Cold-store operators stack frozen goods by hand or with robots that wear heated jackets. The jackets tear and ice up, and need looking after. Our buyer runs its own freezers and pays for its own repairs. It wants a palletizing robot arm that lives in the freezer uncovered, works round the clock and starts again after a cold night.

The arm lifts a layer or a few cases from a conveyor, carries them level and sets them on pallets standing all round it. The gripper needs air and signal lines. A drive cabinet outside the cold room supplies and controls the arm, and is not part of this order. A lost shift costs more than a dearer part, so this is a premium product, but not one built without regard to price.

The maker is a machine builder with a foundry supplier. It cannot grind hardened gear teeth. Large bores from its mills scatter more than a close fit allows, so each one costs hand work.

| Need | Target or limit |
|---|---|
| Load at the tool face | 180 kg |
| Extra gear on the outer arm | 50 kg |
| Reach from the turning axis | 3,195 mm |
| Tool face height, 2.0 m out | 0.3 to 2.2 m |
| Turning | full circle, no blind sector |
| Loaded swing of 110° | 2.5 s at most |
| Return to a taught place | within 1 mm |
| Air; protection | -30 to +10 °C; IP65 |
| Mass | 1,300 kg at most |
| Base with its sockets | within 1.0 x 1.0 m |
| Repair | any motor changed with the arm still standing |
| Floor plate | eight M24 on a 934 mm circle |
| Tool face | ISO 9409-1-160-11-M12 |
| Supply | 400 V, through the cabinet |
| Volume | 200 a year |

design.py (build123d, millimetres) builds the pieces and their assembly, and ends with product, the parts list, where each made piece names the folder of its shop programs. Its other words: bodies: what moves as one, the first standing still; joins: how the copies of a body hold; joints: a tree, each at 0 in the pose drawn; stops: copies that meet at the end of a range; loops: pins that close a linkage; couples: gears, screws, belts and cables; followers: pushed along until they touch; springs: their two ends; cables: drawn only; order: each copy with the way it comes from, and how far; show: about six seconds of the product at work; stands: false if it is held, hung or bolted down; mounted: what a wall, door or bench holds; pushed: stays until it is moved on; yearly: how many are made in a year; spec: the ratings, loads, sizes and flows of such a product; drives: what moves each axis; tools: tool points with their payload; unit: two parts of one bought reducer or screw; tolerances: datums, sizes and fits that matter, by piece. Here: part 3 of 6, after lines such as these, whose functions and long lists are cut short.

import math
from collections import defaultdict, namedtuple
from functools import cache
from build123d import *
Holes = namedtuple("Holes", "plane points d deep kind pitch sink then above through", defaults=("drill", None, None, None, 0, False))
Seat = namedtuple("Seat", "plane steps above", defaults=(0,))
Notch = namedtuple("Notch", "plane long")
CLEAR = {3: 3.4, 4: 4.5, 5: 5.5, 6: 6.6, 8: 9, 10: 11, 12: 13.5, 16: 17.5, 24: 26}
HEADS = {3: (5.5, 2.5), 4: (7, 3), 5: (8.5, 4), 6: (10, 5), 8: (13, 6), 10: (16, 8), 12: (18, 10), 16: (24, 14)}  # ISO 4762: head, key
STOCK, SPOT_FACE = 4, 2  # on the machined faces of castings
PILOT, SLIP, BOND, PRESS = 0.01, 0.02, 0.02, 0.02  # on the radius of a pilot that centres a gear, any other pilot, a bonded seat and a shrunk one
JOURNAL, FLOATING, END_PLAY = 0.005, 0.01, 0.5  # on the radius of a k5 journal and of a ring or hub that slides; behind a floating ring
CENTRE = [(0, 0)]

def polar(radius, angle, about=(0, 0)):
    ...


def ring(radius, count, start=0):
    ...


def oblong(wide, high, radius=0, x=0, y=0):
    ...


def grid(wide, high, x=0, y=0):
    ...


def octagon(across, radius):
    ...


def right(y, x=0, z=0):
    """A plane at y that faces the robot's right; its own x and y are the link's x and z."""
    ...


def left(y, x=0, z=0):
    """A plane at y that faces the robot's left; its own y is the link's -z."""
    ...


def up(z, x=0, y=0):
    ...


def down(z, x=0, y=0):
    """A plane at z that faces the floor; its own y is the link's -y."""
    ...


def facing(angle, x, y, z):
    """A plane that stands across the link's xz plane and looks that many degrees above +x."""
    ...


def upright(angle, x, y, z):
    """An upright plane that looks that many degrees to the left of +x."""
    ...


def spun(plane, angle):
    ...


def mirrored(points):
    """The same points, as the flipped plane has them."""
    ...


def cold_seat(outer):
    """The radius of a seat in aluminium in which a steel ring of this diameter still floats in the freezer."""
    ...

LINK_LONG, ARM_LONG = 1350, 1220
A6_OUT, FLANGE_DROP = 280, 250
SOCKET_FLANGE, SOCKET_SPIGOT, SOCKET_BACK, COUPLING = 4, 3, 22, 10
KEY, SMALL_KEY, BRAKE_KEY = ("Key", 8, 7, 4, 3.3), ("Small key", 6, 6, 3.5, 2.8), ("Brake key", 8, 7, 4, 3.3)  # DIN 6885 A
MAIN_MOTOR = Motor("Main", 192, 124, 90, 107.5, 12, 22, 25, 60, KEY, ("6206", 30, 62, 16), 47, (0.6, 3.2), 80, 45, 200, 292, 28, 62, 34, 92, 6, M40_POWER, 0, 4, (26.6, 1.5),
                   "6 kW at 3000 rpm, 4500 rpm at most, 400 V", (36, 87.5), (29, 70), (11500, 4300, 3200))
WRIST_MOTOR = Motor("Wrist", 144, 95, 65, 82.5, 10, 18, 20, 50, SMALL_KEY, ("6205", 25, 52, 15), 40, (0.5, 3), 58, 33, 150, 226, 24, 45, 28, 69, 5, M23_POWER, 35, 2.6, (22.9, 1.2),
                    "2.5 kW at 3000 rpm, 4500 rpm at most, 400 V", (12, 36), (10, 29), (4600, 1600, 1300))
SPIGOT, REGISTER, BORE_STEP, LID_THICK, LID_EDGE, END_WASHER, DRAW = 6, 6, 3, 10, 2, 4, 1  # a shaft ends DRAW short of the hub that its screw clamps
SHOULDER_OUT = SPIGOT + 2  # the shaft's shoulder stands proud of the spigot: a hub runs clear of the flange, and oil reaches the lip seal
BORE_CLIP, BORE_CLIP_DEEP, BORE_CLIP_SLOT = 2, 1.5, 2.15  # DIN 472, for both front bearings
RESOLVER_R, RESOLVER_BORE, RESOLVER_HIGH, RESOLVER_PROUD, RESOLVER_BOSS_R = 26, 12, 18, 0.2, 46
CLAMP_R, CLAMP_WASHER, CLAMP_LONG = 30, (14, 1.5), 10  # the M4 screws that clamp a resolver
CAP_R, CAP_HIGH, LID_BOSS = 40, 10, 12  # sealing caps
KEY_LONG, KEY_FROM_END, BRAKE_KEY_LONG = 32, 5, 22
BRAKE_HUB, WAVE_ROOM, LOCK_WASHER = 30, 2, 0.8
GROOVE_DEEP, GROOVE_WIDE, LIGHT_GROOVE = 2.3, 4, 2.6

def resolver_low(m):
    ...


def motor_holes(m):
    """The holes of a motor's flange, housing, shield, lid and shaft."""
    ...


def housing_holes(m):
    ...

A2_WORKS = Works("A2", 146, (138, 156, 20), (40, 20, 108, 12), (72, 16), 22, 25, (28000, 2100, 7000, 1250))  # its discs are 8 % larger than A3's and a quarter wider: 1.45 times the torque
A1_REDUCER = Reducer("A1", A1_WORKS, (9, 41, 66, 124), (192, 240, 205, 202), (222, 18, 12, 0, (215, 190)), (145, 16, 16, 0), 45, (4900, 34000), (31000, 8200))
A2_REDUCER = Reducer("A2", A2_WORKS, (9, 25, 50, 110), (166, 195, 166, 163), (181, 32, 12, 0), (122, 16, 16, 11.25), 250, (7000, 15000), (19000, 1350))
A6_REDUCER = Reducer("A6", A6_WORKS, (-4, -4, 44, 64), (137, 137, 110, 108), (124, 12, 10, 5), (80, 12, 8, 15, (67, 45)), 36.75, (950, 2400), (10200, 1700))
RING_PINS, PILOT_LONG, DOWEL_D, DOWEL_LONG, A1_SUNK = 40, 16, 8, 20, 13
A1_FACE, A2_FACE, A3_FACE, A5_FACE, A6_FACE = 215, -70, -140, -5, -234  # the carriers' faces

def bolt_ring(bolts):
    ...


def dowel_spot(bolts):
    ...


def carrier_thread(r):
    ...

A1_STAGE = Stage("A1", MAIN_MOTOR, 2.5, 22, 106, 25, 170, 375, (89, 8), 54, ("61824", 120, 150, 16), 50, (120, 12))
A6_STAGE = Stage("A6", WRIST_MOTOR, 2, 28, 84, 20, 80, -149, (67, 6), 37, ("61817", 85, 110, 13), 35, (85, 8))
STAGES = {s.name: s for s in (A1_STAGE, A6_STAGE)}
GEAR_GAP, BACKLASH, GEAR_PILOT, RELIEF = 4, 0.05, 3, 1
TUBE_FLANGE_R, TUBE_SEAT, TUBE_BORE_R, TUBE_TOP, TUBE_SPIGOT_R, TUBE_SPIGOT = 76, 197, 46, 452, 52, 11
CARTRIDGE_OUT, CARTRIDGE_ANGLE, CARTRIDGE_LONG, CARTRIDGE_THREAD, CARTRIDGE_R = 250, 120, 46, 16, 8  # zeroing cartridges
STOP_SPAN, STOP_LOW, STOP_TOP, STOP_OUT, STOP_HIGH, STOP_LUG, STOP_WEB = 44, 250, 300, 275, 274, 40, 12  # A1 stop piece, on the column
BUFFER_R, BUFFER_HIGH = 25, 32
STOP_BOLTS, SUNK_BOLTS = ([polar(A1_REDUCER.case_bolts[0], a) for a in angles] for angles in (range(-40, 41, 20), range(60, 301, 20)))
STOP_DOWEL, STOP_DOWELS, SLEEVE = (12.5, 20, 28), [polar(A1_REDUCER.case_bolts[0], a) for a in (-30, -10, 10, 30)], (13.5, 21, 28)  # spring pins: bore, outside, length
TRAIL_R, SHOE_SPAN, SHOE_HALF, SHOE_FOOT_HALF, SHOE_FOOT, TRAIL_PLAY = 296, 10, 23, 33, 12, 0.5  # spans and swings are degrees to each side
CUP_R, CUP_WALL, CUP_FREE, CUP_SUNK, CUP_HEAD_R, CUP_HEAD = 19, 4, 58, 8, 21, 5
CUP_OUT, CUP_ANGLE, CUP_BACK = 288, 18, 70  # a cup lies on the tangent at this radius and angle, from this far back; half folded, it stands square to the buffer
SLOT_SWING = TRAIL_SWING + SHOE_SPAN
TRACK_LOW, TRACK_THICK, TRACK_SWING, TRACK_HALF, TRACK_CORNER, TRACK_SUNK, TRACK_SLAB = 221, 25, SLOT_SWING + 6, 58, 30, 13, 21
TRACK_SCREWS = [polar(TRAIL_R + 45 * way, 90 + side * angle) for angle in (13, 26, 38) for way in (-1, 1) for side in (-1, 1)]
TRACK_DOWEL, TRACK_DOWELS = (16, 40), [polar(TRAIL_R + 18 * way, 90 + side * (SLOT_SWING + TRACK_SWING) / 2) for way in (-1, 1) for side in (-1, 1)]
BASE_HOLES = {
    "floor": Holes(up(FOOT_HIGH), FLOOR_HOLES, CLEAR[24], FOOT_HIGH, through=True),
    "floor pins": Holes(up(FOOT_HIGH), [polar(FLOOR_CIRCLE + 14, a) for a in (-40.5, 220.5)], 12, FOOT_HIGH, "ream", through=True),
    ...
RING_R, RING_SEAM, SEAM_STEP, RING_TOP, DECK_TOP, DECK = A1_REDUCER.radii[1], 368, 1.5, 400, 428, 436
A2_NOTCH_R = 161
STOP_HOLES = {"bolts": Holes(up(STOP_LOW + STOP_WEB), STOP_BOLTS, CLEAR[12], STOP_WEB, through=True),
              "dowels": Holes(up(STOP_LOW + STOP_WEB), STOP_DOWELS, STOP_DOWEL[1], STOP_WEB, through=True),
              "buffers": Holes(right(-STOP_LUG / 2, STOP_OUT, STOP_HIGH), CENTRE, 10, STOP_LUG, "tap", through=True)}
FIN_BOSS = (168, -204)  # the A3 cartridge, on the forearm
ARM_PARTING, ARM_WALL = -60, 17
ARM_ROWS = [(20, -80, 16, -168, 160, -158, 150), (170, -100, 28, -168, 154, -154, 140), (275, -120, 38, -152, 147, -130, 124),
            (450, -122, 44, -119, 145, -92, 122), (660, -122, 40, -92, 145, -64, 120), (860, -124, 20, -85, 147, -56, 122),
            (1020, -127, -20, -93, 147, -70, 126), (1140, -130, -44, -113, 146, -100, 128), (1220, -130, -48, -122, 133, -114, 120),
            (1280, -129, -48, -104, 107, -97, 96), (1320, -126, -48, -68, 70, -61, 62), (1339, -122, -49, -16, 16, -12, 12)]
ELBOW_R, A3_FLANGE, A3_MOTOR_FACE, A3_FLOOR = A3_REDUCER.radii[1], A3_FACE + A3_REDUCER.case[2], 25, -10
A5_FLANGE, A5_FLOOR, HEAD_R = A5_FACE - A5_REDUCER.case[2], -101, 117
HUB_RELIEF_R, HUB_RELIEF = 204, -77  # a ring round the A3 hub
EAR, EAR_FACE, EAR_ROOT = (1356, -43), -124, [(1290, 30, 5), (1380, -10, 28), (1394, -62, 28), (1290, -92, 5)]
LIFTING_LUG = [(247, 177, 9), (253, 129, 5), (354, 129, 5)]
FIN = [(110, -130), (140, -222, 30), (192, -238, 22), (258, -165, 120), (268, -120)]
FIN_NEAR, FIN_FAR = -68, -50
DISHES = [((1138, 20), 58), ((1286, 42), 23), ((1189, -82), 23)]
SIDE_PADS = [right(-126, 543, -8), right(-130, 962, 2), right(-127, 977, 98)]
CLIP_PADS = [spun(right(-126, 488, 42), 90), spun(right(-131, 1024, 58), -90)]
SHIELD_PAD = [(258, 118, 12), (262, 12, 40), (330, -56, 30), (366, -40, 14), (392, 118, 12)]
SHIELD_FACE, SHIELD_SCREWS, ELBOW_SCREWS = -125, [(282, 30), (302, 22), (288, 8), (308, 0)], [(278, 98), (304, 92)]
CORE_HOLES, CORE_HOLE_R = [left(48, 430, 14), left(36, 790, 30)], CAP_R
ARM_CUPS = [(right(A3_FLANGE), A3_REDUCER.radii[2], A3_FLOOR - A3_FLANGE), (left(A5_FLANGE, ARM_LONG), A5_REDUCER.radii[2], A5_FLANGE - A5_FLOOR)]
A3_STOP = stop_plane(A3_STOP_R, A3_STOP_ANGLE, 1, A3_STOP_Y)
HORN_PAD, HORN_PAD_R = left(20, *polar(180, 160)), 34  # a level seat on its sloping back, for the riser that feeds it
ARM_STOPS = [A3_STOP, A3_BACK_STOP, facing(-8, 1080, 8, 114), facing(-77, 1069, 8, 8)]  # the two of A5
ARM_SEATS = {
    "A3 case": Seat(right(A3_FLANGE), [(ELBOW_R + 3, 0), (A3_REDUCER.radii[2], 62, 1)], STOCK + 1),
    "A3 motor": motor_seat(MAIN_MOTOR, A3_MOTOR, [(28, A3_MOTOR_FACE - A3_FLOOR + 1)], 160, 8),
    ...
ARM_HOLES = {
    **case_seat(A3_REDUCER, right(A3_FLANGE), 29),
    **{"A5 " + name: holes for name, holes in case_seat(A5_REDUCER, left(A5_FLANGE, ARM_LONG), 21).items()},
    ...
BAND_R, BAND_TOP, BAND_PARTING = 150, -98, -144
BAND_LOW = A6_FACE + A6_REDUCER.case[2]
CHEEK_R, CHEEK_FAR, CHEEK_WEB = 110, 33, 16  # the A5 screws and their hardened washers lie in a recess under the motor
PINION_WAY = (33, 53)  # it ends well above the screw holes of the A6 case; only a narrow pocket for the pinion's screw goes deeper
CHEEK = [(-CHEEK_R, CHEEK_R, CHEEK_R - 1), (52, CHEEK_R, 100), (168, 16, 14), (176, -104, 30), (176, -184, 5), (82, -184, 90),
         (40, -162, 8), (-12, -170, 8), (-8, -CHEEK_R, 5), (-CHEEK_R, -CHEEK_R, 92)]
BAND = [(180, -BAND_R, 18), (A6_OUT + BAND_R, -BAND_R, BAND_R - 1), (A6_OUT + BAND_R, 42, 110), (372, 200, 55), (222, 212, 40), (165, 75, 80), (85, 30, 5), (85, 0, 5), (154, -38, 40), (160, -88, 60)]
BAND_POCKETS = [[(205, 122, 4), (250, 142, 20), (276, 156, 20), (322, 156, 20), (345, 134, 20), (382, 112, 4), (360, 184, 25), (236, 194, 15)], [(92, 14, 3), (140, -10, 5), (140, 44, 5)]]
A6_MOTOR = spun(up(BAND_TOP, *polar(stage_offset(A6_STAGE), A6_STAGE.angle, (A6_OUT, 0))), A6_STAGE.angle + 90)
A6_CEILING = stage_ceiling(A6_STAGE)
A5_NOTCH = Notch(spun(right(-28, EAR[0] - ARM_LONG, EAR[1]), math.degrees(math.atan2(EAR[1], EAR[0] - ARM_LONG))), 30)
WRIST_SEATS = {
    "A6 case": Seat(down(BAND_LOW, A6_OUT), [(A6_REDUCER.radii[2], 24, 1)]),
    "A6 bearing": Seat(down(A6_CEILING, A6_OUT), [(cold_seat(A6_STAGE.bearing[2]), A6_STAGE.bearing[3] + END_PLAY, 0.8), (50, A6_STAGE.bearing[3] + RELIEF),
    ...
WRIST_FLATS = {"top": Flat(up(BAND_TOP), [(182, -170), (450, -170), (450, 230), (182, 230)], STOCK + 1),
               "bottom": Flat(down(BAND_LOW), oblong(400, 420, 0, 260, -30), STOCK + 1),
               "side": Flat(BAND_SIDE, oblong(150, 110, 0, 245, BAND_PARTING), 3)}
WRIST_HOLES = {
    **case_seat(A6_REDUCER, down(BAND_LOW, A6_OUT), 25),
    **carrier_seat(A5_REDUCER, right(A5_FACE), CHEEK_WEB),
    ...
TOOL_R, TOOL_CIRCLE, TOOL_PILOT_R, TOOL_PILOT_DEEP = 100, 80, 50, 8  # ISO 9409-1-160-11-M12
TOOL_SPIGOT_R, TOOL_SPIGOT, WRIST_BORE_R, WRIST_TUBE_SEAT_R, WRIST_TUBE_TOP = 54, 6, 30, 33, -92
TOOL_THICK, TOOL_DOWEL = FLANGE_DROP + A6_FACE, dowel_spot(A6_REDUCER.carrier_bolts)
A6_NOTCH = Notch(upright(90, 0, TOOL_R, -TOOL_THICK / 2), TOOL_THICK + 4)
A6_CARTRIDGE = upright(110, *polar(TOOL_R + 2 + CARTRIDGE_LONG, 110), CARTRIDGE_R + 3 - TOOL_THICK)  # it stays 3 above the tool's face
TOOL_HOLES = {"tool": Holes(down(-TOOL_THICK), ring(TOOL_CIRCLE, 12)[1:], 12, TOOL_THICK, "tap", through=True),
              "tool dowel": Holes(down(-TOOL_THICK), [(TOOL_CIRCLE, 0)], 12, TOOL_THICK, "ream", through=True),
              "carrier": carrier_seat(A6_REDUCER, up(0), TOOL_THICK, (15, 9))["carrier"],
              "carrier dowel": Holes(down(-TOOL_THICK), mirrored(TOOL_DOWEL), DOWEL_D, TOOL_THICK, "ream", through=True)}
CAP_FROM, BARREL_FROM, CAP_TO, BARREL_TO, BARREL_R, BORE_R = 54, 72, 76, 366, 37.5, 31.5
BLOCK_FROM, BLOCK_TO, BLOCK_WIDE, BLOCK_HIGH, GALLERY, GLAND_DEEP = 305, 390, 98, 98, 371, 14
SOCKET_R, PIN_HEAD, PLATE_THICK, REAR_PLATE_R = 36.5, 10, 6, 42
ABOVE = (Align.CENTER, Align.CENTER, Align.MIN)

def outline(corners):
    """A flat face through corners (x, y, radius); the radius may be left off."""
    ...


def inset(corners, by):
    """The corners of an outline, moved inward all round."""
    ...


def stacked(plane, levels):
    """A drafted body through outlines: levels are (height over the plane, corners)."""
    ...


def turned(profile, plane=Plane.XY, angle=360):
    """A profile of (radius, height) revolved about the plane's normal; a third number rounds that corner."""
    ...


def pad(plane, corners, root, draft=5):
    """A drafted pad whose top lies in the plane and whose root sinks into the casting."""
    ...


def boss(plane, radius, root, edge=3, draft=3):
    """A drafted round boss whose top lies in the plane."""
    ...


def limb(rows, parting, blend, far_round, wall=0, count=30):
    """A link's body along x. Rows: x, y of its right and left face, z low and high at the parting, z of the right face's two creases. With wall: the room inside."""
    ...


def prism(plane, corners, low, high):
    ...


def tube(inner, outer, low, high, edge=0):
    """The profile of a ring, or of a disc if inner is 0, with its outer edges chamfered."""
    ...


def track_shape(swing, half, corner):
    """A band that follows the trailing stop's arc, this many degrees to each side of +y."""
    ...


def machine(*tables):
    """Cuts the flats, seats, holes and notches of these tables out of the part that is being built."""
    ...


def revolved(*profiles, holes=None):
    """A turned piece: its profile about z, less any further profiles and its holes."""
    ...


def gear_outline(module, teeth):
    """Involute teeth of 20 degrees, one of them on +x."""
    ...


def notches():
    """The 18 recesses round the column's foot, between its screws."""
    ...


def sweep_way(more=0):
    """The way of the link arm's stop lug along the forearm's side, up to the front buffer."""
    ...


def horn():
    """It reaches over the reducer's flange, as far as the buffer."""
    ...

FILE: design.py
@cache
def arm_skin():
    head = (ARM_LONG, 0)
    with BuildPart() as skin:
        add(limb(ARM_ROWS, ARM_PARTING, 16, 0.05, count=26))
        add(sweep_way(), mode=Mode.SUBTRACT)
        add(turned([(0, -HUB_RELIEF), (HUB_RELIEF_R, -HUB_RELIEF, 2), (HUB_RELIEF_R + 4, 140), (0, 140)], right(0)), mode=Mode.SUBTRACT)
        add(turned([(0, -A3_MOTOR_FACE - STOCK), (148, -A3_MOTOR_FACE - STOCK, 6), (ELBOW_R - 2, 12, 40), (ELBOW_R + 1, -ARM_PARTING), (ELBOW_R, -A3_FLANGE + STOCK), (0, -A3_FLANGE + STOCK)], right(0)))
        add(boss(left(A5_FLANGE + STOCK, *head), HEAD_R - 3, 24, 2, 2))
        add(stacked(right(ARM_PARTING), [(-6, inset(EAR_ROOT, 0.5)), (0, EAR_ROOT), (44, [(1290, 22, 5), (1377, -14, 26), (1390, -60, 26), (1290, -86, 5)])]))
        add(boss(right(EAR_FACE, *EAR), 25, 24))
        add(stacked(right(0), [(-FIN_FAR, inset(FIN, 1)), (-ARM_PARTING, FIN), (-FIN_NEAR, inset(FIN, 1))]))
        add(boss(right(FIN_NEAR - 10, *FIN_BOSS), 19, 14))
        fillet(skin.edges(Select.NEW), 5)
        add([prism(A3_STOP, oblong(72, 52, 18, 11, 0), -62, 0), horn()])
        add(boss(HORN_PAD, HORN_PAD_R, 70))
        add(stacked(right(0), [(-30, [(1040, 2, 6), (1092, 13, 6), (1076, 90, 6), (1084, 138, 6), (1036, 138, 10)]), (62, [(1034, -1, 6), (1094, 13, 6), (1078, 90, 6), (1086, 139, 6), (1030, 139, 10)])]))
        add(stacked(right(ARM_PARTING), [(-8, inset(LIFTING_LUG, 0.5)), (0, LIFTING_LUG), (14, inset(LIFTING_LUG, 1))]))
        add(pad(right(SHIELD_FACE), SHIELD_PAD, 28, 8))
        add([pad(plane, oblong(36, 36, 6), 14, 14) for plane in SIDE_PADS])
        add([pad(plane, oblong(52, 42, 8, 4), 15, 12) for plane in CLIP_PADS])
        add([boss(plane, CORE_HOLE_R + 12, 24) for plane in CORE_HOLES])
        add([prism(stop, oblong(2 * BUFFER_R + 3, 2 * BUFFER_R + 14, 3), 0, 12) for stop in ARM_STOPS], mode=Mode.SUBTRACT)
        for centre, radius in DISHES:
            add(turned([(0, 113), (radius - 3, 113, 5), (radius + 1, 140), (0, 140)], right(0, *centre)), mode=Mode.SUBTRACT)
        for plane, radius, deep in ARM_CUPS:
            add(turned([(0, -deep), (radius - 5, -deep, 5), (radius - 2, 40), (0, 40)], plane), mode=Mode.SUBTRACT)
    return skin.part


@cache
def arm_room():
    with BuildPart() as room:
        add(limb(ARM_ROWS[:8], ARM_PARTING, 12, 0.08, ARM_WALL, 16))
        add(sweep_way(ARM_WALL), mode=Mode.SUBTRACT)
        add(turned(tube(0, ELBOW_R + 3, -60, 140), right(0)), mode=Mode.SUBTRACT)
        add(turned(tube(0, HUB_RELIEF_R + ARM_WALL, -HUB_RELIEF - ARM_WALL + 1, 140), right(0)), mode=Mode.SUBTRACT)
        add(prism(right(60), oblong(200, 400, 0, 1160), 0, 200), mode=Mode.SUBTRACT)
        add(prism(right(-64), [(1040, -70, 5), (1116, -84, 8), (1122, -60, 10), (1112, -28, 40), (1112, 28, 40), (1135, 72, 40), (1176, 104, 8), (1176, 126, 8), (1040, 128, 5)], 0, 38))
        add([turned(tube(0, CORE_HOLE_R - STOCK, -50, 50), plane) for plane in CORE_HOLES])
    return room.part


@cache
def make_forearm():
    with BuildPart() as arm:
        add(arm_skin())
        add(arm_room(), mode=Mode.SUBTRACT)
        machine(ARM_SEATS, ARM_HOLES)
    return arm.part


@cache
def wrist_skin():
    side = oblong(100, 24, 4, 236, 10 - BAND_R)
    with BuildPart() as skin:
        add(stacked(Plane.XY, [(BAND_LOW - STOCK, inset(BAND, 1.2)), (BAND_PARTING, BAND), (BAND_TOP + STOCK, inset(BAND, 1.2))]))
        add(stacked(right(0), [(-CHEEK_FAR + 1, inset(CHEEK, 4)), (-CHEEK_FAR + 6, CHEEK), (0, CHEEK), (-A5_FACE, inset(CHEEK, 4))]))
        add(boss(right(A5_FACE - 4 - 2.5), 89, 12))
        add(boss(left(CHEEK_FAR + 2.5), 101, 12))
        add(boss(Plane(A5_NOTCH.plane.origin, (1, 0, 0), (0, -1, 0)), 12, 26))
        fillet(skin.edges(Select.NEW), 5)
        add(stacked(Plane.XY, [(BAND_LOW - STOCK, inset(side, 1)), (BAND_PARTING, side), (BAND_TOP + STOCK, inset(side, 1))]))
    return skin.part


def wrist_pocket():
    """The A6 gear chamber with the ways for pinion and tube, and two pockets that keep the walls even; all open underneath."""
    chamber = A6_REDUCER.radii[2] - 3
    with BuildPart() as room:
        add(turned([(0, BAND_LOW - 20), (chamber + 1, BAND_LOW - 20), (chamber - 3, A6_CEILING, 8), (0, A6_CEILING)], up(0, A6_OUT)))
        add(turned(tube(0, PINION_WAY[0] - STOCK, -PINION_WAY[1] - 1, 30), A6_MOTOR))
        add(turned(tube(0, A6_STAGE.tube_r - 3, A6_CEILING - 5, BAND_TOP + 30), up(0, A6_OUT)))
        add([stacked(Plane.XY, [(BAND_LOW - 20, inset(corners, -1)), (A6_CEILING - 3, inset(corners, 1))]) for corners in BAND_POCKETS])
    return room.part


@cache
def make_wrist_housing():
    with BuildPart() as wrist:
        add(wrist_skin())
        add(wrist_pocket().solids(), mode=Mode.SUBTRACT)
        machine(WRIST_FLATS, WRIST_SEATS, WRIST_HOLES, {"notch": A5_NOTCH})
    return wrist.part


# ================================================================ motors, inside
def motor_flange(m):
    """z = 0 is the mounting face; the front bearing lies between a shoulder and a circlip, and locates the rotor both ways."""
    with BuildPart() as flange:
        with BuildSketch():
            add(outline(flange_corners(m)))
        extrude(amount=m.flange)
        add(turned(tube(0, m.spigot_r - PILOT / 2, -SPIGOT, 1, 0.5)))  # j6
        add(turned(tube(0, m.stator_r - BORE_STEP - PILOT, m.flange - 1, m.flange + REGISTER, 0.5)))
        add([turned(bore_clip_groove(m)), turned(flange_groove(m))], mode=Mode.SUBTRACT)
        holes = motor_holes(m)
        machine({"bearing": flange_seat(m)}, {name: holes[name] for name in ("mount", "ties")})
    return flange.part


def flange_corners(m):
    return oblong(m.side, m.side, (m.side / math.sqrt(2) - m.corner_r) / (math.sqrt(2) - 1))


def bearing_top(m):
    return m.flange + 1


def flange_seat(m):
    """The flange shrinks onto the outer ring in the freezer, and still doesn't pinch it."""
    top = m.flange + REGISTER
    return Seat(up(top), [(cold_seat(m.bearing[2]), top - bearing_top(m) + m.bearing[3], 0.5), (m.seal_d / 2, top + SPIGOT)])


def bore_clip_groove(m):
    return tube(0, m.bearing[2] / 2 + BORE_CLIP_DEEP, bearing_top(m), bearing_top(m) + BORE_CLIP_SLOT)


def housing_bore(m):
    """From the lid down: the seat of the shield, of the stator, and the flange's register."""
    rear, front = m.stator_r + BORE_STEP, m.stator_r - BORE_STEP
    return [(rear + 0.5, m.long), (rear, m.long - 0.5), (rear, m.shield), (m.stator_r + 0.5, m.shield), (m.stator_r, m.shield - 0.5), (m.stator_r, m.flange + 10), (front, m.flange + 10), (front, m.flange)]


def motor_housing(m):
    with BuildPart() as housing:
        with BuildSketch(Plane.XY.offset(m.flange)):
            add(outline(octagon(m.side, 30)))
            with PolarLocations(m.tie_r, 4, 22.5):
                Circle(m.tie / 2 + 0.5, mode=Mode.SUBTRACT)
        extrude(amount=m.long - m.flange)
        add(turned([(0, m.long), *housing_bore(m), (0, m.flange)]), mode=Mode.SUBTRACT)
        machine(housing_holes(m))
    return housing.part


def shield_profile(m):
    """The rear bearing floats in it, ahead of a wave washer, so that the cold housing can shrink."""
    _, d, outer, wide = m.bearing
    seat, floor = cold_seat(outer), m.shield + wide + WAVE_ROOM
    way, rim, top = (d + outer) / 4 + 1, m.stator_r + BORE_STEP + PRESS, m.shield + wide + 6
    return [(seat + 0.5, m.shield), (rim - 0.5, m.shield), (rim, m.shield + 0.5), (rim, top - 0.5), (rim - 0.5, top), (way, top), (way, floor), (seat, floor), (seat, m.shield + 0.5)]


def creep_groove(m, face):
    """A lightly squeezed O-ring keeps an outer ring from creeping in its warm seat. face: the ring's lower one."""
    seat, low = cold_seat(m.bearing[2]), face + (m.bearing[3] - GROOVE_WIDE) / 2
    return tube(seat - 1, seat + LIGHT_GROOVE, low, low + GROOVE_WIDE)


def flange_groove(m):
    return creep_groove(m, bearing_top(m) - m.bearing[3])


def shield_groove(m):
    return creep_groove(m, m.shield)


def motor_shield(m):
    holes = motor_holes(m)
    return revolved(shield_profile(m), shield_groove(m), holes={name: holes[name] for name in ("brake", "leads", "shield dowel")})


def lid_seat(m):
    """From outside: the sealing cap, the clamps, the resolver's stator on its shoulder, and the way for its lead."""
    top = m.long + LID_THICK + LID_BOSS
    return Seat(up(top), [(CAP_R, CAP_HIGH, 0.8), (CAP_R - 2, LID_BOSS + RESOLVER_PROUD), (RESOLVER_R, top - resolver_low(m), 0.3), (RESOLVER_R - 4, top - resolver_low(m) + 2)])


def motor_lid(m):
    holes = motor_holes(m)
    with BuildPart() as lid:
        with BuildSketch(Plane.XY.offset(m.long)):
            add(outline(octagon(m.side, 30)))
        extrude(amount=LID_THICK)
        chamfer(lid.edges().group_by(Axis.Z)[-1], LID_EDGE)
        add(turned(tube(0, m.stator_r + BORE_STEP - SLIP, m.long - 3, m.long + 1, 0.5)))
        add(turned(tube(0, RESOLVER_BOSS_R, resolver_low(m) - 2, m.long + LID_THICK + LID_BOSS, 1)))
        machine({"resolver": lid_seat(m), "ties": holes["lid"], "clamps": holes["clamps"]})
    return lid.part


def shaft_steps(m):
    """(radius, up to z): the keyed end, front journal, shoulder, collar, rotor seat, shoulder, rear journal, brake seat, resolver seat."""
    r, front = m.bearing[1] / 2, bearing_top(m)
    return [(m.end_d / 2 + JOURNAL, -SHOULDER_OUT), (r + JOURNAL, front), (r + 3.5, front + 21), (r + 8, front + 27), (r + 5, m.shield - 28), (r + 3.5, m.shield), (r + JOURNAL, m.shield + m.bearing[3]),
            (m.brake_d / 2 - FLOATING, resolver_low(m)), (RESOLVER_BORE / 2 - FLOATING, motor_holes(m)["tail"].plane.origin.Z)]


def shaft_profile(m):
    """Each step but the front shoulder and the collar has a lead-in toward the shaft's nearer end."""
    profile, low, steps = [(0, DRAW - m.end_out)], DRAW - m.end_out, shaft_steps(m)
    radii = [0, *(radius for radius, _ in steps), 0]
    for k, (radius, high) in enumerate(steps):
        beside = radii[k if k < 2 else k + 2]
        foot = radius - 0.5 if radius - beside > 1.1 else beside
        profile += [(foot, low), (radius, low + radius - foot), (radius, high)] if k < 2 else [(radius, low), (radius, high - radius + foot), (foot, high)] if k > 3 else [(radius, low), (radius, high)]
        low = high
    return list(dict.fromkeys(profile + [(0, low)]))


def keyways(m):
    """Key, floor and length of the keyways for the pinion and for the brake's hub."""
    return [(key, Plane((d / 2 - key[3], 0, z), (0, 0, 1), (1, 0, 0)), long)
            for key, d, z, long in ((m.key, m.end_d, KEY_FROM_END + KEY_LONG / 2 - m.end_out, KEY_LONG), (BRAKE_KEY, m.brake_d, m.shield + m.bearing[3] + BRAKE_HUB / 2, BRAKE_KEY_LONG))]


def circlip_groove(m):
    """DIN 471, behind the brake's hub."""
    low = m.shield + m.bearing[3] + BRAKE_HUB
    return tube(m.circlip[0] / 2, m.brake_d / 2 + 1, low, low + m.circlip[1] + 0.1)


def motor_shaft(m):
    with BuildPart() as shaft:
        add(revolved(shaft_profile(m), circlip_groove(m), holes={name: motor_holes(m)[name] for name in ("end", "tail")}))
        for (_, wide, high, *_), plane, long in keyways(m):
            with BuildSketch(plane):
                SlotOverall(long, wide)
            extrude(amount=high, mode=Mode.SUBTRACT)
    return shaft.part


def make_key(size, long):
    with BuildPart() as key:
        with BuildSketch():
            SlotOverall(long, size[1])
        extrude(amount=size[2])
    return key.part


def make_bore_clip(m):
    groove = m.bearing[2] / 2 + BORE_CLIP_DEEP
    with BuildPart() as circlip:
        with BuildSketch():
            Circle(groove)
            Circle(groove - 5, mode=Mode.SUBTRACT)
            with Locations(*(polar(groove - 5, side * 16) for side in (-1, 1))):
                Circle(3)
                Circle(1.25, mode=Mode.SUBTRACT)
            with Locations((groove, 0)):
                Rectangle(18, 8, mode=Mode.SUBTRACT)
        extrude(amount=BORE_CLIP)
    return circlip.part


def make_circlip(m):
    groove, thick = m.circlip
    with BuildPart() as circlip:
        with BuildSketch():
            Circle(groove / 2 + 3.2)
            with Locations(*(polar(groove / 2 + 2.6, side * 15) for side in (-1, 1))):
                Circle(2.4)
                Circle(1, mode=Mode.SUBTRACT)
            Circle(groove / 2, mode=Mode.SUBTRACT)
            with Locations((groove / 2, 0)):
                Rectangle(14, 3, mode=Mode.SUBTRACT)
        extrude(amount=thick)
    return circlip.part


def make_wave_washer(m):
    """From their free height they press on the outer ring with 195 N (175 in the wrist motors)."""
    outer, thick, more = m.bearing[2] / 2 - 0.5, m.wave[0], 0.2
    swing = (WAVE_ROOM + more - thick) / 2
    rims = [Edge.make_spline([(*polar(radius, angle), swing * (1 + math.cos(math.radians(4 * angle))) - more) for angle in range(0, 360, 9)], periodic=True) for radius in (outer - 5, outer)]
    with BuildPart() as washer:
        add(Solid.extrude(Face.make_surface_from_curves(*rims), (0, 0, thick)))
    return washer.part


def make_stator(m):
    """The laminated pack, bonded in, with the winding's two heads."""
    low, high, inner = m.flange + 10, m.shield - 10, m.rotor_r + 1
    return revolved([(inner + 3, low), (m.stator_r - BOND, low), (m.stator_r - BOND, high - 18), (m.stator_r - 3, high - 18), (m.stator_r - 3, high, 4), (inner + 3, high, 4),
                     (inner + 3, high - 18), (inner, high - 18), (inner, low + 18), (inner + 3, low + 18)])


def make_rotor(m):
    (_, low), (seat, high) = shaft_steps(m)[3:5]
    with BuildPart() as rotor:
        add(turned(tube(seat + BOND, m.rotor_r, low, high)))
        with Locations((0, 0, low)), PolarLocations(m.rotor_r, 8):
            Box(6, 4, high - low, align=ABOVE, mode=Mode.SUBTRACT)  # between the eight magnets
    return rotor.part


def make_brake(m):
    holes, hub = motor_holes(m)["brake"], m.brake_d / 2 + 7
    low, lining = holes.plane.origin.Z, m.brake_r - 14
    return revolved([(hub, low), (m.brake_r, low), (m.brake_r, low + m.brake_high), (hub, low + m.brake_high), (hub, low + 12.3), (lining, low + 12.3), (lining, low + 5.7), (hub, low + 5.7)],
                    holes={"screws": Holes(holes.plane.offset(m.brake_high), holes.points, CLEAR[m.tie], m.brake_high, through=True)})


def make_brake_disc(m):
    """Its keyed hub stands between the bearing's inner ring and a circlip."""
    low, foot, bore, lining = motor_holes(m)["brake"].plane.origin.Z, m.shield + m.bearing[3], m.brake_d / 2, m.brake_r - 15
    with BuildPart() as disc:
        add(turned([(bore, foot), (bore + 4.5, foot), (bore + 6, foot + 1.5), (bore + 6, low + 6), (lining, low + 6), (lining, low + 12), (bore + 6, low + 12), (bore + 6, foot + BRAKE_HUB), (bore, foot + BRAKE_HUB)]))
        add(keyway(m.brake_d, BRAKE_KEY, foot, foot + BRAKE_HUB), mode=Mode.SUBTRACT)
    return disc.part


def make_resolver_stator():
    return revolved(tube(16.3, RESOLVER_R - FLOATING, 0, RESOLVER_HIGH, 0.5))


def make_resolver_rotor():
    return revolved(tube(RESOLVER_BORE / 2, 16, 0, RESOLVER_HIGH - 1))


def make_resolver_screw():
    """M4, with a wide captive washer."""
    across, thick = CLAMP_WASHER
    with BuildPart() as screw:
        add(Pos(0, 0, thick) * make_screw(4, CLAMP_LONG))
        add(turned(tube(0, across / 2, 0, thick)))
    return screw.part


def make_socket(c):
    """Its spigot goes into the motor's wall, and its mouth looks along +x."""
    with BuildPart() as socket:
        add(prism(Plane.XY, oblong(c.flange, c.flange, 3), 0, SOCKET_FLANGE))
        add(turned([(0, -SOCKET_SPIGOT), (c.way / 2 - 0.2, -SOCKET_SPIGOT), (c.way / 2 - 0.2, 1), (c.body_r, 1), (c.body_r, c.high + c.thread[0] / 2, c.body_r / 3), (0, c.high + c.thread[0] / 2)]))
        add(turned([(0, 0), (c.neck_r, 0), (c.neck_r, c.mouth), (c.thread[0] / 2, c.mouth), (c.thread[0] / 2, c.mouth + COUPLING), (0, c.mouth + COUPLING)], facing(0, 0, 0, c.high)))
        machine({"screws": Holes(up(SOCKET_FLANGE), grid(c.pattern, c.pattern), CLEAR[c.screw[0]], SOCKET_FLANGE, through=True)})
    return socket.part


def make_cable_plug(c):
    """Coupling nut, shell and cable gland."""
    bore, nut, long = c.thread[0] / 2, c.plug_r, c.plug_long
    return revolved([(bore, 0), (nut, 0), (nut, 0.3 * long), (nut - 1.5, 0.3 * long + 1), (nut - 1.5, 0.7 * long), (nut - 0.5, 0.7 * long + 1), (nut - 0.5, long - 8), (nut - 4, long), (0, long), (0, COUPLING), (bore, COUPLING)])


def keyway(d, key, low, high=0):
    """The keyway in a hub on the motor's shaft."""
    return prism(Plane.XY, oblong(d / 2 + key[4], key[1], 0, (d / 2 + key[4]) / 2), low, high)


def pinion_profile(s):
    """Its bore is H6 on the shaft's k5 end, and the end screw draws its hub against the shaft's shoulder."""
    m = s.motor
    low, bore, hub, tip = -m.end_out, m.end_d / 2, s.module * (s.pinion / 2 - 1.25) - 2, s.module * (s.pinion / 2 + 1)
    return [(bore, low), (tip, low), (tip, low + s.wide + 2), (hub, low + s.wide + 2), (hub, -SHOULDER_OUT - 0.5), (hub - 0.5, -SHOULDER_OUT), (bore + 0.3, -SHOULDER_OUT), (bore, -SHOULDER_OUT - 0.3)]


def toothed(profile, module, teeth):
    with BuildPart() as gear:
        add(revolved(profile))
        with BuildSketch(Plane.XY.offset(-100)):
            Circle(module * (teeth / 2 + 2))
            add(gear_outline(module, teeth), mode=Mode.SUBTRACT)
        extrude(amount=200, mode=Mode.SUBTRACT)
    return gear.part


def pinion(s):
    with BuildPart() as gear:
        add(toothed(pinion_profile(s), s.module, s.pinion))
        add(keyway(s.motor.end_d, s.motor.key, -100), mode=Mode.SUBTRACT)
    return gear.part


def wheel_profile(s):
    """z = 0 lies on the reducer's input sleeve; the hub carries the bearing."""
    tip, journal, pilot = s.module * (s.wheel / 2 + 1), s.bearing[1] / 2 + JOURNAL, s.bore_r + 6
    top = s.wide + GEAR_GAP + s.bearing[3] - 1
    return [(pilot, 0), (tip, 0), (tip, s.wide), (journal + 3.5 - JOURNAL, s.wide), (journal + 3.5 - JOURNAL, s.wide + GEAR_GAP), (journal, s.wide + GEAR_GAP), (journal, top - 0.6), (journal - 0.6, top),
            (s.bore_r, top), (s.bore_r, GEAR_PILOT + 0.5), (pilot, GEAR_PILOT + 0.5)]

def wheel_holes(s):
    thread = s.screws[1]
    return {"screws": Holes(up(s.wide), ring(s.screws[0], 8), CLEAR[thread], s.wide, sink=(HEADS[thread][0] + 1, thread + 1), through=True)}


def wheel(s):
    with BuildPart() as gear:
        add(toothed(wheel_profile(s), s.module, s.wheel))
        machine(wheel_holes(s))
    return gear.part


@cache
def make_main_motor_flange():
    return motor_flange(MAIN_MOTOR)


@cache
def make_main_motor_housing():
    return motor_housing(MAIN_MOTOR)


@cache
def make_main_motor_shield():
    return motor_shield(MAIN_MOTOR)


@cache
def make_main_motor_lid():
    return motor_lid(MAIN_MOTOR)


@cache
def make_main_motor_shaft():
    return motor_shaft(MAIN_MOTOR)


@cache
def make_wrist_motor_flange():
    return motor_flange(WRIST_MOTOR)


@cache
def make_wrist_motor_housing():
    return motor_housing(WRIST_MOTOR)


@cache
def make_wrist_motor_shield():
    return motor_shield(WRIST_MOTOR)


@cache
def make_wrist_motor_lid():
    return motor_lid(WRIST_MOTOR)


@cache
def make_wrist_motor_shaft():
    return motor_shaft(WRIST_MOTOR)


def make_a1_pinion():
    return pinion(A1_STAGE)


def make_a6_pinion():
    return pinion(A6_STAGE)


def make_a1_centre_gear():
    return wheel(A1_STAGE)


def make_a6_centre_gear():
    return wheel(A6_STAGE)


# ================================================================ reducers, bought whole; their teeth and lobes are drawn clear of each other
SEAL_HIGH, INPUT_BORE_R, INPUT_BEARING = 8, 7.5, (7.5, 16, 9)
FACE_RINGS = {"A1": 122, "A2": 92, "A3": 92, "A5": 68, "A6": 57}  # inner radius of the O-ring in the carrier's face


def seal_radius(w):
    return w.carrier_r + (9 if w.carrier_r > 100 else 7)


def seal_from(r):
    return max(r.case[0], 0) + 1


def bearing_heights(w):
    front, disc = w.heights[:2]
    return front - w.bearing[2], front + 2 * disc + 6


def disc_heights(w):
    return w.heights[0] + 2, w.heights[0] + w.heights[1] + 4


def cover_height(w):
    return w.heights[2] + w.heights[3] + 3


def make_reducer_case(r):
    """The pin ring with its flange and pilot."""
    w, (start, low, high, end), (nose, flange, pilot, tail) = r.works, r.case, r.radii
    (first, second), race, pins = bearing_heights(w), w.bearing[1] + 0.05, w.bearing[0] + 5
    outside = [(nose, start), (nose, low)] * (low > start) + [(flange - 1, low), (flange, low + 1), (flange, high), (pilot - PILOT, high), (pilot - PILOT, high + 5), (pilot - GROOVE_DEEP, high + 5),
               (pilot - GROOVE_DEEP, high + 5 + GROOVE_WIDE), (pilot - PILOT, high + 5 + GROOVE_WIDE), (pilot - PILOT, high + PILOT_LONG - 1), (min(tail, pilot - 1), high + PILOT_LONG), (tail, end)]
    inside = [(race, end), (race, second - 0.1), (pins, second - 0.1), (pins, w.heights[0] + 0.1), (race, w.heights[0] + 0.1), (race, first - 1), (seal_radius(w), first - 1), (seal_radius(w), start)]
    bolts = Holes(down(low), mirrored(bolt_ring(r.case_bolts)), CLEAR[r.case_bolts[2]], high - low, through=True)
    with BuildPart() as case:
        add(turned(outside + inside))
        with Locations((0, 0, w.heights[0] + 1)), PolarLocations(pins, RING_PINS):
            Cylinder(3, second - w.heights[0] - 2, align=ABOVE)
        machine({"bolts": bolts, "dowel": Holes(up(high), dowel_spot(r.case_bolts), DOWEL_D, DOWEL_LONG / 2)})
        if r is A1_REDUCER:  # the stop piece is let into the flange and dowelled; elsewhere the recesses of the column's foot run on
            web = STOP_LOW + STOP_WEB - A1_FACE
            add(prism(Plane.XY, [(0, 0), polar(400, -STOP_SPAN - 1), polar(400, STOP_SPAN + 1)], low - 1, web) - turned(tube(0, nose, low - 2, high)), mode=Mode.SUBTRACT)
            machine({"sunk": Holes(down(low), mirrored(SUNK_BOLTS), 20, A1_SUNK), "stop": Holes(down(web), STOP_DOWELS, STOP_DOWEL[1], STOP_DOWEL[2] - STOP_WEB + 0.5),
                     "sleeves": Holes(up(high), STOP_BOLTS, SLEEVE[1], SLEEVE[2] / 2 + 0.5)},
                    {angle: flat._replace(plane=spun(down(high + 1), angle), above=high - low - 5) for angle, flat in notches().items() if STOP_SPAN + 10 < angle < 350 - STOP_SPAN})
        if r is A2_REDUCER:  # a three-armed cover carries a ball bearing for the far end of the long input gear
            roof, pin, inner = cover_height(w), INPUT_BEARING[0], w.bearing[0] + 2
            add(turned([(inner, end - 1), (tail, end - 1), (tail, end + 1), (inner + 10, end + 1), (inner + 7, roof + 3), (0, roof + 3), (0, roof - 12), (pin, roof - 12), (pin, roof - 2), (pin + 2, roof - 2),
                        (pin + 2, roof), (inner, roof)]))
            with Locations((0, 0, roof)), PolarLocations(inner - 52, 3):
                Cylinder(50, 10, mode=Mode.SUBTRACT)
            machine({"notch": Notch(down(start, A2_NOTCH_R), 14)})
        if r is A6_REDUCER:
            add(prism(A6_CARTRIDGE, oblong(2 * CARTRIDGE_R, 24, 2), -CARTRIDGE_LONG + 12, 0))
            machine({"cartridge": Holes(A6_CARTRIDGE, CENTRE, 12, CARTRIDGE_THREAD + 4, then=(9, CARTRIDGE_LONG))})
    return case.part


def make_reducer_carrier(r):
    """Output plate and hold plate, joined by three posts."""
    w, stage, groove = r.works, STAGES.get(r.name), FACE_RINGS[r.name]
    (first, second), front, top, seat = bearing_heights(w), w.heights[0], w.heights[2], w.bearing[0]
    bore = stage.bore_r if stage else w.bore_r
    with BuildPart() as carrier:
        add(turned([(bore, 0), (w.carrier_r - 1, 0), (w.carrier_r - PILOT, 1), (w.carrier_r - PILOT, first), (seat, first), (seat, front), (bore, front)]))
        add(turned(tube(w.bore_r, seat, second, top)))
        with Locations((0, 0, front)), PolarLocations(w.crank[0], 3, 60):
            Cylinder(1.5 * w.crank[1], second - front, align=ABOVE)
        with Locations((0, 0, front - 6)), PolarLocations(w.crank[0], 3):
            Cylinder(w.crank[1], top, align=ABOVE, mode=Mode.SUBTRACT)
        add(turned(tube(groove, groove + GROOVE_WIDE, -1, GROOVE_DEEP)), mode=Mode.SUBTRACT)
        thread = carrier_thread(r)
        machine({"bolts": thread._replace(kind="drill"), "dowel": Holes(down(0), mirrored(dowel_spot(r.carrier_bolts)), DOWEL_D, DOWEL_LONG / 2)})
        if r is A1_REDUCER:
            machine({"drain": Holes(down(0), BASE_HOLES["drain"].points, 10, front, through=True)})
        if r is A6_REDUCER:
            machine({"pilot": Seat(down(0), [(TOOL_SPIGOT_R, TOOL_SPIGOT + 0.5, 0.5)])})
    return carrier.part


def make_unit_bearing(inner, outer, wide):
    middle = (inner + outer) / 2
    return revolved([(inner, 0), (middle - 2, 0), (middle, 2), (middle + 2, 0), (outer, 0), (outer, wide), (middle + 2, wide), (middle, wide - 2), (middle - 2, wide), (inner, wide)])


def make_cycloid_disc(w):
    rim = w.bearing[0] + 1.7
    with BuildPart() as disc:
        with BuildSketch():
            Circle(rim)
            Circle(w.bore_r + 2, mode=Mode.SUBTRACT)
            with PolarLocations(rim + rim / 28 - 2.4, RING_PINS - 1):
                Circle(rim / 28, mode=Mode.SUBTRACT)
            with PolarLocations(w.crank[0], 3):
                Circle(w.crank[1] + 4, mode=Mode.SUBTRACT)
            with PolarLocations(w.crank[0], 3, 60):
                Circle(1.5 * w.crank[1] + 2, mode=Mode.SUBTRACT)
        extrude(amount=w.heights[1])
    return disc.part


def make_crankshaft(w):
    """Two journals, the two eccentrics with their needle cages, and the spur gear."""
    (front, disc, top, spur), (circle, journal), (low, high) = w.heights, w.crank, disc_heights(w)
    gear = circle - w.input_r - 0.5
    return revolved([(0, front - 6), (journal, front - 6), (journal, low), (journal + 4, low), (journal + 4, high + disc), (journal, high + disc), (journal, top + 2), (gear, top + 2), (gear, top + 2 + spur), (0, top + 2 + spur)])


def make_input_gear(w, m, long):
    """In the motor's frame: it is keyed to the shaft, and a screw draws it against the shaft's shoulder."""
    bore, floor = m.end_d / 2, -m.end_out
    with BuildPart() as gear:
        add(turned([(bore, -SHOULDER_OUT), (w.input_r, -SHOULDER_OUT), (w.input_r, 1 - long), (w.input_r - 1, -long), (INPUT_BORE_R, -long), (INPUT_BORE_R, floor - END_WASHER), (4.5, floor - END_WASHER), (4.5, floor), (bore, floor)]))
        add(keyway(m.end_d, m.key, floor), mode=Mode.SUBTRACT)
        if w is A2_WORKS:
            machine({"bearing": Seat(down(-long), [(INPUT_BEARING[1] + SLIP, INPUT_BEARING[2] + 3, 0.8)])})
    return gear.part


def sleeve_thread(r, s, face):
    thick = s.low - face - r.works.heights[2] - r.works.heights[3] - 4
    return Holes(up(s.low - face), ring(s.screws[0], 8), s.screws[1], thick, "tap", through=True)


def make_input_sleeve(r, s, face):
    """The hollow input of the reducer, with a flange for the centre gear."""
    w, thread = r.works, sleeve_thread(r, s, face)
    (front, _, top, _), high, flange, pilot = w.heights, s.low - face, s.screws[0] + 9, s.bore_r + 6 - SLIP
    low = high - thread.deep
    return revolved([(s.bore_r, front + 0.2), (w.bore_r - 0.05, front + 0.2), (w.bore_r - 0.05, top + 0.2), (w.input_r, top + 0.2), (w.input_r, low), (flange, low), (flange, high), (pilot, high),
                     (pilot, high + GEAR_PILOT), (s.bore_r, high + GEAR_PILOT)], holes={"screws": thread._replace(kind="drill")})


# ================================================================ tool flange, stop piece, cartridge
TUBE_FLANGE, TUBE_PLAY = 10, 0.08  # its O-ring and its lip seal both bear this much off centre
# The A1 oil stands on the tube's flange. The O-ring lies on the spigot below it, inside the four screws, whose holes in the base are blind.
A1_TUBE_LOW = TUBE_SEAT - TUBE_SPIGOT
A1_TUBE = [(TUBE_BORE_R + 1, A1_TUBE_LOW), (TUBE_SPIGOT_R - 1, A1_TUBE_LOW), (TUBE_SPIGOT_R - TUBE_PLAY, A1_TUBE_LOW + 1), (TUBE_SPIGOT_R - TUBE_PLAY, TUBE_SEAT), (TUBE_FLANGE_R - 0.5, TUBE_SEAT),
           (TUBE_FLANGE_R - 0.5, TUBE_SEAT + TUBE_FLANGE), (A1_STAGE.tube_r, TUBE_SEAT + TUBE_FLANGE), (A1_STAGE.tube_r, TUBE_TOP - 3), (A1_STAGE.tube_r - 1, TUBE_TOP), (TUBE_BORE_R + 1, TUBE_TOP),
           (TUBE_BORE_R, TUBE_TOP - 1), (TUBE_BORE_R, A1_TUBE_LOW + 1)]
A1_TUBE_GROOVE = tube(TUBE_SPIGOT_R - GROOVE_DEEP, TUBE_SPIGOT_R + 1, A1_TUBE_LOW + 3.5, A1_TUBE_LOW + 3.5 + GROOVE_WIDE)
A1_TUBE_HOLES = {"screws": Holes(up(TUBE_SEAT + TUBE_FLANGE), BASE_HOLES["tube"].points, CLEAR[6], TUBE_FLANGE, through=True)}
A6_TUBE_LOW, A6_TUBE_HIGH = TOOL_PILOT_DEEP - TOOL_THICK + 0.5, WRIST_TUBE_TOP - A6_FACE
A6_TUBE = [(WRIST_BORE_R + 0.5, A6_TUBE_LOW), (WRIST_TUBE_SEAT_R - 0.5, A6_TUBE_LOW), (WRIST_TUBE_SEAT_R - 2 * BOND, A6_TUBE_LOW + 1), (WRIST_TUBE_SEAT_R - 2 * BOND, TOOL_SPIGOT), (A6_STAGE.tube_r, TOOL_SPIGOT),
           (A6_STAGE.tube_r, A6_TUBE_HIGH - 3), (A6_STAGE.tube_r - 1, A6_TUBE_HIGH), (WRIST_BORE_R + 1, A6_TUBE_HIGH), (WRIST_BORE_R, A6_TUBE_HIGH - 1), (WRIST_BORE_R, A6_TUBE_LOW + 0.5)]
TOOL_FLANGE = [(TOOL_PILOT_R + 0.6, -TOOL_THICK), (TOOL_R - 1, -TOOL_THICK), (TOOL_R, 1 - TOOL_THICK), (TOOL_R, 0), (TOOL_SPIGOT_R - SLIP, 0), (TOOL_SPIGOT_R - SLIP, TOOL_SPIGOT - 0.5), (TOOL_SPIGOT_R - 0.5, TOOL_SPIGOT),
               (WRIST_TUBE_SEAT_R + 0.4, TOOL_SPIGOT), (WRIST_TUBE_SEAT_R, TOOL_SPIGOT - 0.4), (WRIST_TUBE_SEAT_R, TOOL_PILOT_DEEP - TOOL_THICK), (TOOL_PILOT_R, TOOL_PILOT_DEEP - TOOL_THICK), (TOOL_PILOT_R, 0.6 - TOOL_THICK)]
# A zeroing cartridge guides a gauge pin, which a spring keeps drawn in. The probe is screwed on in place of the cap, and presses the pin into the V-notch on the next
# link while the axis creeps over it: the lowest point is the axis's reference. The pin is drawn at rest and has no joint of its own
PIN_D, PIN_TIP, SPRING_SEAT, CARTRIDGE_TOP, CARTRIDGE_FLATS, CARTRIDGE_HEXAGON, CAP_THREAD = 4, 3, 1, 16, 14, 6, (12, 1)
STEM_END, CLIP_AT, E_CLIP, GAUGE_SPRING = PIN_TIP - CARTRIDGE_LONG, CARTRIDGE_TOP + 1, (3.2, 7, 0.6), (0.5, 6.5, 22)  # groove, outside, thick; wire, outside, free length
CARTRIDGE = [(PIN_D / 2, STEM_END), (3.5, STEM_END), (4, STEM_END + 0.5), (4, -CARTRIDGE_THREAD), (4.8, -CARTRIDGE_THREAD), (6, 1.2 - CARTRIDGE_THREAD), (6, 0), (CARTRIDGE_R, 0), (CARTRIDGE_R, CARTRIDGE_HEXAGON),
             (6, CARTRIDGE_HEXAGON), (6, CARTRIDGE_TOP - 0.7), (5.3, CARTRIDGE_TOP), (3.8, CARTRIDGE_TOP), (3.8, SPRING_SEAT), (PIN_D / 2, SPRING_SEAT)]
CARTRIDGE_RELIEFS = [tube(4.7, 6.5, -3, 0), tube(5.3, 6.5, CARTRIDGE_HEXAGON, CARTRIDGE_HEXAGON + 2)]
GAUGE_R = PIN_D / 2 - SLIP
GAUGE_PIN = [(0, -CARTRIDGE_LONG), (0.5, -CARTRIDGE_LONG), (GAUGE_R, 1.5 - CARTRIDGE_LONG), (GAUGE_R, CLIP_AT + 3.7), (GAUGE_R - 0.3, CLIP_AT + 4), (0, CLIP_AT + 4)]
GAUGE_CLIPS = (STEM_END - E_CLIP[2], CLIP_AT)  # the stop, and the spring's seat
GAUGE_PIN_GROOVES = [tube(E_CLIP[0] / 2, PIN_D, z - 0.025, z + E_CLIP[2] + 0.025) for z in GAUGE_CLIPS]
SHOE_HIGH, SHOE_SHOULDER, SLOT_CORNER = STOP_TOP - TRACK_LOW, TRACK_THICK + 1, 6.5
CUP_SEATS = [Seat(upright(90 + side * (CUP_ANGLE + 90), *polar(CUP_OUT, 90 + side * CUP_ANGLE), STOP_HIGH - TRACK_LOW).offset(-CUP_BACK), [(CUP_R, CUP_SUNK, 0.5)]) for side in (-1, 1)]
CUP_BORE_R, CUP_FIT_R = CUP_R - CUP_WALL, CUP_R + 1.5 * PRESS
CRUSH_CUP = [(CUP_BORE_R, -CUP_SUNK), (CUP_R - 0.5, -CUP_SUNK), (CUP_FIT_R, 1 - CUP_SUNK), (CUP_FIT_R, CUP_FREE - CUP_HEAD - 2), (CUP_HEAD_R, CUP_FREE - CUP_HEAD), (CUP_HEAD_R, CUP_FREE - 1), (CUP_HEAD_R - 1, CUP_FREE),
             (0, CUP_FREE), (0, CUP_FREE - CUP_HEAD), (CUP_BORE_R, CUP_FREE - CUP_HEAD)]
TRACK_WAYS = {"recess": (SHOE_FOOT_HALF + 2 * TRAIL_PLAY, SHOE_FOOT + TRAIL_PLAY), "slot": (SHOE_HALF + TRAIL_PLAY, TRACK_THICK)}  # half width, depth; packed with cold grease
TRACK_DRAINS, DRAIN_WIDE, DRAIN_HIGH = (70.5, 90, 109.5), 20, 8  # melt water runs out under the track's outer wall
TRACK_HOLES = {"screws": Holes(up(TRACK_THICK), TRACK_SCREWS, CLEAR[12], TRACK_THICK, sink=(20, TRACK_SUNK), through=True),
               "dowels": Holes(down(0), mirrored(TRACK_DOWELS), TRACK_DOWEL[0], TRACK_THICK, "ream", through=True)}
STOP_PLATE, STOP_RIM = (196, 251), RING_R + 0.5


def make_a1_cable_tube():
    return revolved(A1_TUBE, A1_TUBE_GROOVE, holes=A1_TUBE_HOLES)


def make_a6_cable_tube():
    return revolved(A6_TUBE)


def make_tool_flange():
    return revolved(TOOL_FLANGE, holes={**TOOL_HOLES, "notch": A6_NOTCH})


def make_zeroing_cartridge():
    with BuildPart() as cartridge:
        add(revolved(CARTRIDGE, *CARTRIDGE_RELIEFS))
        with BuildSketch():
            Circle(CARTRIDGE_FLATS)
            RegularPolygon(CARTRIDGE_FLATS / 2, 6, major_radius=False, mode=Mode.SUBTRACT)
        extrude(amount=CARTRIDGE_HEXAGON, mode=Mode.SUBTRACT)
    return cartridge.part


def make_gauge_pin():
    return revolved(GAUGE_PIN, *GAUGE_PIN_GROOVES)


def make_gauge_spring():
    wire, outside, _ = GAUGE_SPRING
    return revolved(tube(outside / 2 - wire, outside / 2, SPRING_SEAT, CLIP_AT))


def make_e_clip():
    groove, outside, thick = E_CLIP
    with BuildPart() as e_clip:
        with BuildSketch():
            Circle(outside / 2)
            Circle(groove / 2, mode=Mode.SUBTRACT)
            with Locations((outside / 2, 0)):
                Rectangle(outside, 0.85 * groove, mode=Mode.SUBTRACT)
        extrude(amount=thick)
    return e_clip.part


def make_cartridge_cap():
    low, top, bore = CARTRIDGE_HEXAGON, CLIP_AT + 7, CAP_THREAD[0] / 2
    return revolved([(bore, low), (bore + 1.5, low), (bore + 1.5, top, 1), (0, top), (0, top - 1.5), (bore, top - 1.5)])


def shoe_outline(half):
    return track_shape(SHOE_SPAN, half, SLOT_CORNER + 1)


def post_outline():
    """The shoe's web between the faces for the two cups."""
    with BuildSketch() as shape:
        add(shoe_outline(SHOE_HALF))
        for seat in CUP_SEATS:
            split(bisect_by=seat.plane, keep=Keep.BOTTOM)
    return shape.face()


def make_trailing_stop():
    """A shoe whose long foot can't tip under the track's lips; it stands on z = 0, on its arc about the origin."""
    with BuildPart() as shoe:
        for shape, high in ((shoe_outline(SHOE_FOOT_HALF), SHOE_FOOT), (shoe_outline(SHOE_HALF), SHOE_SHOULDER), (post_outline(), SHOE_HIGH)):
            with BuildSketch():
                add(shape)
            extrude(amount=high)
        machine(dict(enumerate(CUP_SEATS)))
    return shoe.part


def make_crush_cup():
    return revolved(CRUSH_CUP)


def make_spring_pin(bore, outside, long):
    with BuildPart() as pin:
        add(turned(tube(bore / 2, outside / 2, 0, long, outside / 20)))
        with Locations((outside / 2, 0, 0)):
            Box(outside / 2, outside / 10, long, align=ABOVE, mode=Mode.SUBTRACT)
    return pin.part


def make_stop_track():
    """The shoe's foot is shut in under its lips; the ends of its slot take the blow."""
    with BuildPart() as track:
        with BuildSketch():
            add(track_shape(TRACK_SWING, TRACK_HALF, TRACK_CORNER))
        extrude(amount=TRACK_THICK)
        for half, deep in TRACK_WAYS.values():
            with BuildSketch():
                add(track_shape(SLOT_SWING, half, SLOT_CORNER))
            extrude(amount=deep, mode=Mode.SUBTRACT)
        for angle in TRACK_DRAINS:
            add(prism(spun(Plane.XY, angle), oblong(2 * TRACK_HALF, DRAIN_WIDE, 0, TRAIL_R + TRACK_HALF), 0, DRAIN_HIGH), mode=Mode.SUBTRACT)
        machine(TRACK_HOLES)
    return track.part


def stop_outline():
    """The arc that lies in the reducer's flange, and the lug for the buffers."""
    with BuildSketch() as shape:
        Circle(STOP_PLATE[1])
        Circle(STOP_PLATE[0], mode=Mode.SUBTRACT)
        Polygon((0, 0), polar(400, -STOP_SPAN), polar(400, STOP_SPAN), align=None, mode=Mode.INTERSECT)
        add(outline(oblong(64, STOP_LUG, 0, STOP_OUT - 7)))
        fillet(shape.vertices().filter_by(lambda v: abs(v.Y) > 100 or v.X > STOP_OUT), 4)
        fillet(shape.vertices().filter_by(lambda v: abs(v.Y) < STOP_LUG and v.X < STOP_OUT and v.X > STOP_RIM), 8.5)
    return shape.face()


def make_stop_piece():
    with BuildPart() as stop:
        with BuildSketch(Plane.XY.offset(STOP_LOW)):
            add(stop_outline())
        extrude(amount=STOP_TOP - STOP_LOW)
        add(turned(tube(0, STOP_RIM, STOP_HOLES["bolts"].plane.origin.Z, STOP_TOP)), mode=Mode.SUBTRACT)
        machine(STOP_HOLES)
    return stop.part


# ================================================================ counterbalance; the turned pieces lie along z here
END_CAP = [(0, CAP_FROM - 8), (7.4, CAP_FROM - 8), (7.9, CAP_FROM - 7.5), (7.9, CAP_FROM), (BARREL_R - 1, CAP_FROM), (BARREL_R, CAP_FROM + 1), (BARREL_R, BARREL_FROM),
           (BORE_R - 0.1, BARREL_FROM), (BORE_R - 0.1, CAP_TO - 0.5), (BORE_R - 0.6, CAP_TO), (0, CAP_TO)]
# The barrel's end is bevelled for a weld through the whole wall, which the cap's spigot backs: 1300 mm2, and 16 MPa of stress range in a fast full stroke.
BARREL = [(BORE_R, BARREL_FROM), (BORE_R + 1, BARREL_FROM), (BARREL_R, BARREL_FROM + BARREL_R - BORE_R - 1), (BARREL_R, BLOCK_FROM), (SOCKET_R, BLOCK_FROM), (SOCKET_R, BARREL_TO - 1), (SOCKET_R - 1, BARREL_TO),
          (BORE_R + 0.8, BARREL_TO), (BORE_R, BARREL_TO - 3)]
HONING_RELIEF = tube(BORE_R - 1, BORE_R + 0.3, CAP_TO, CAP_TO + 5)
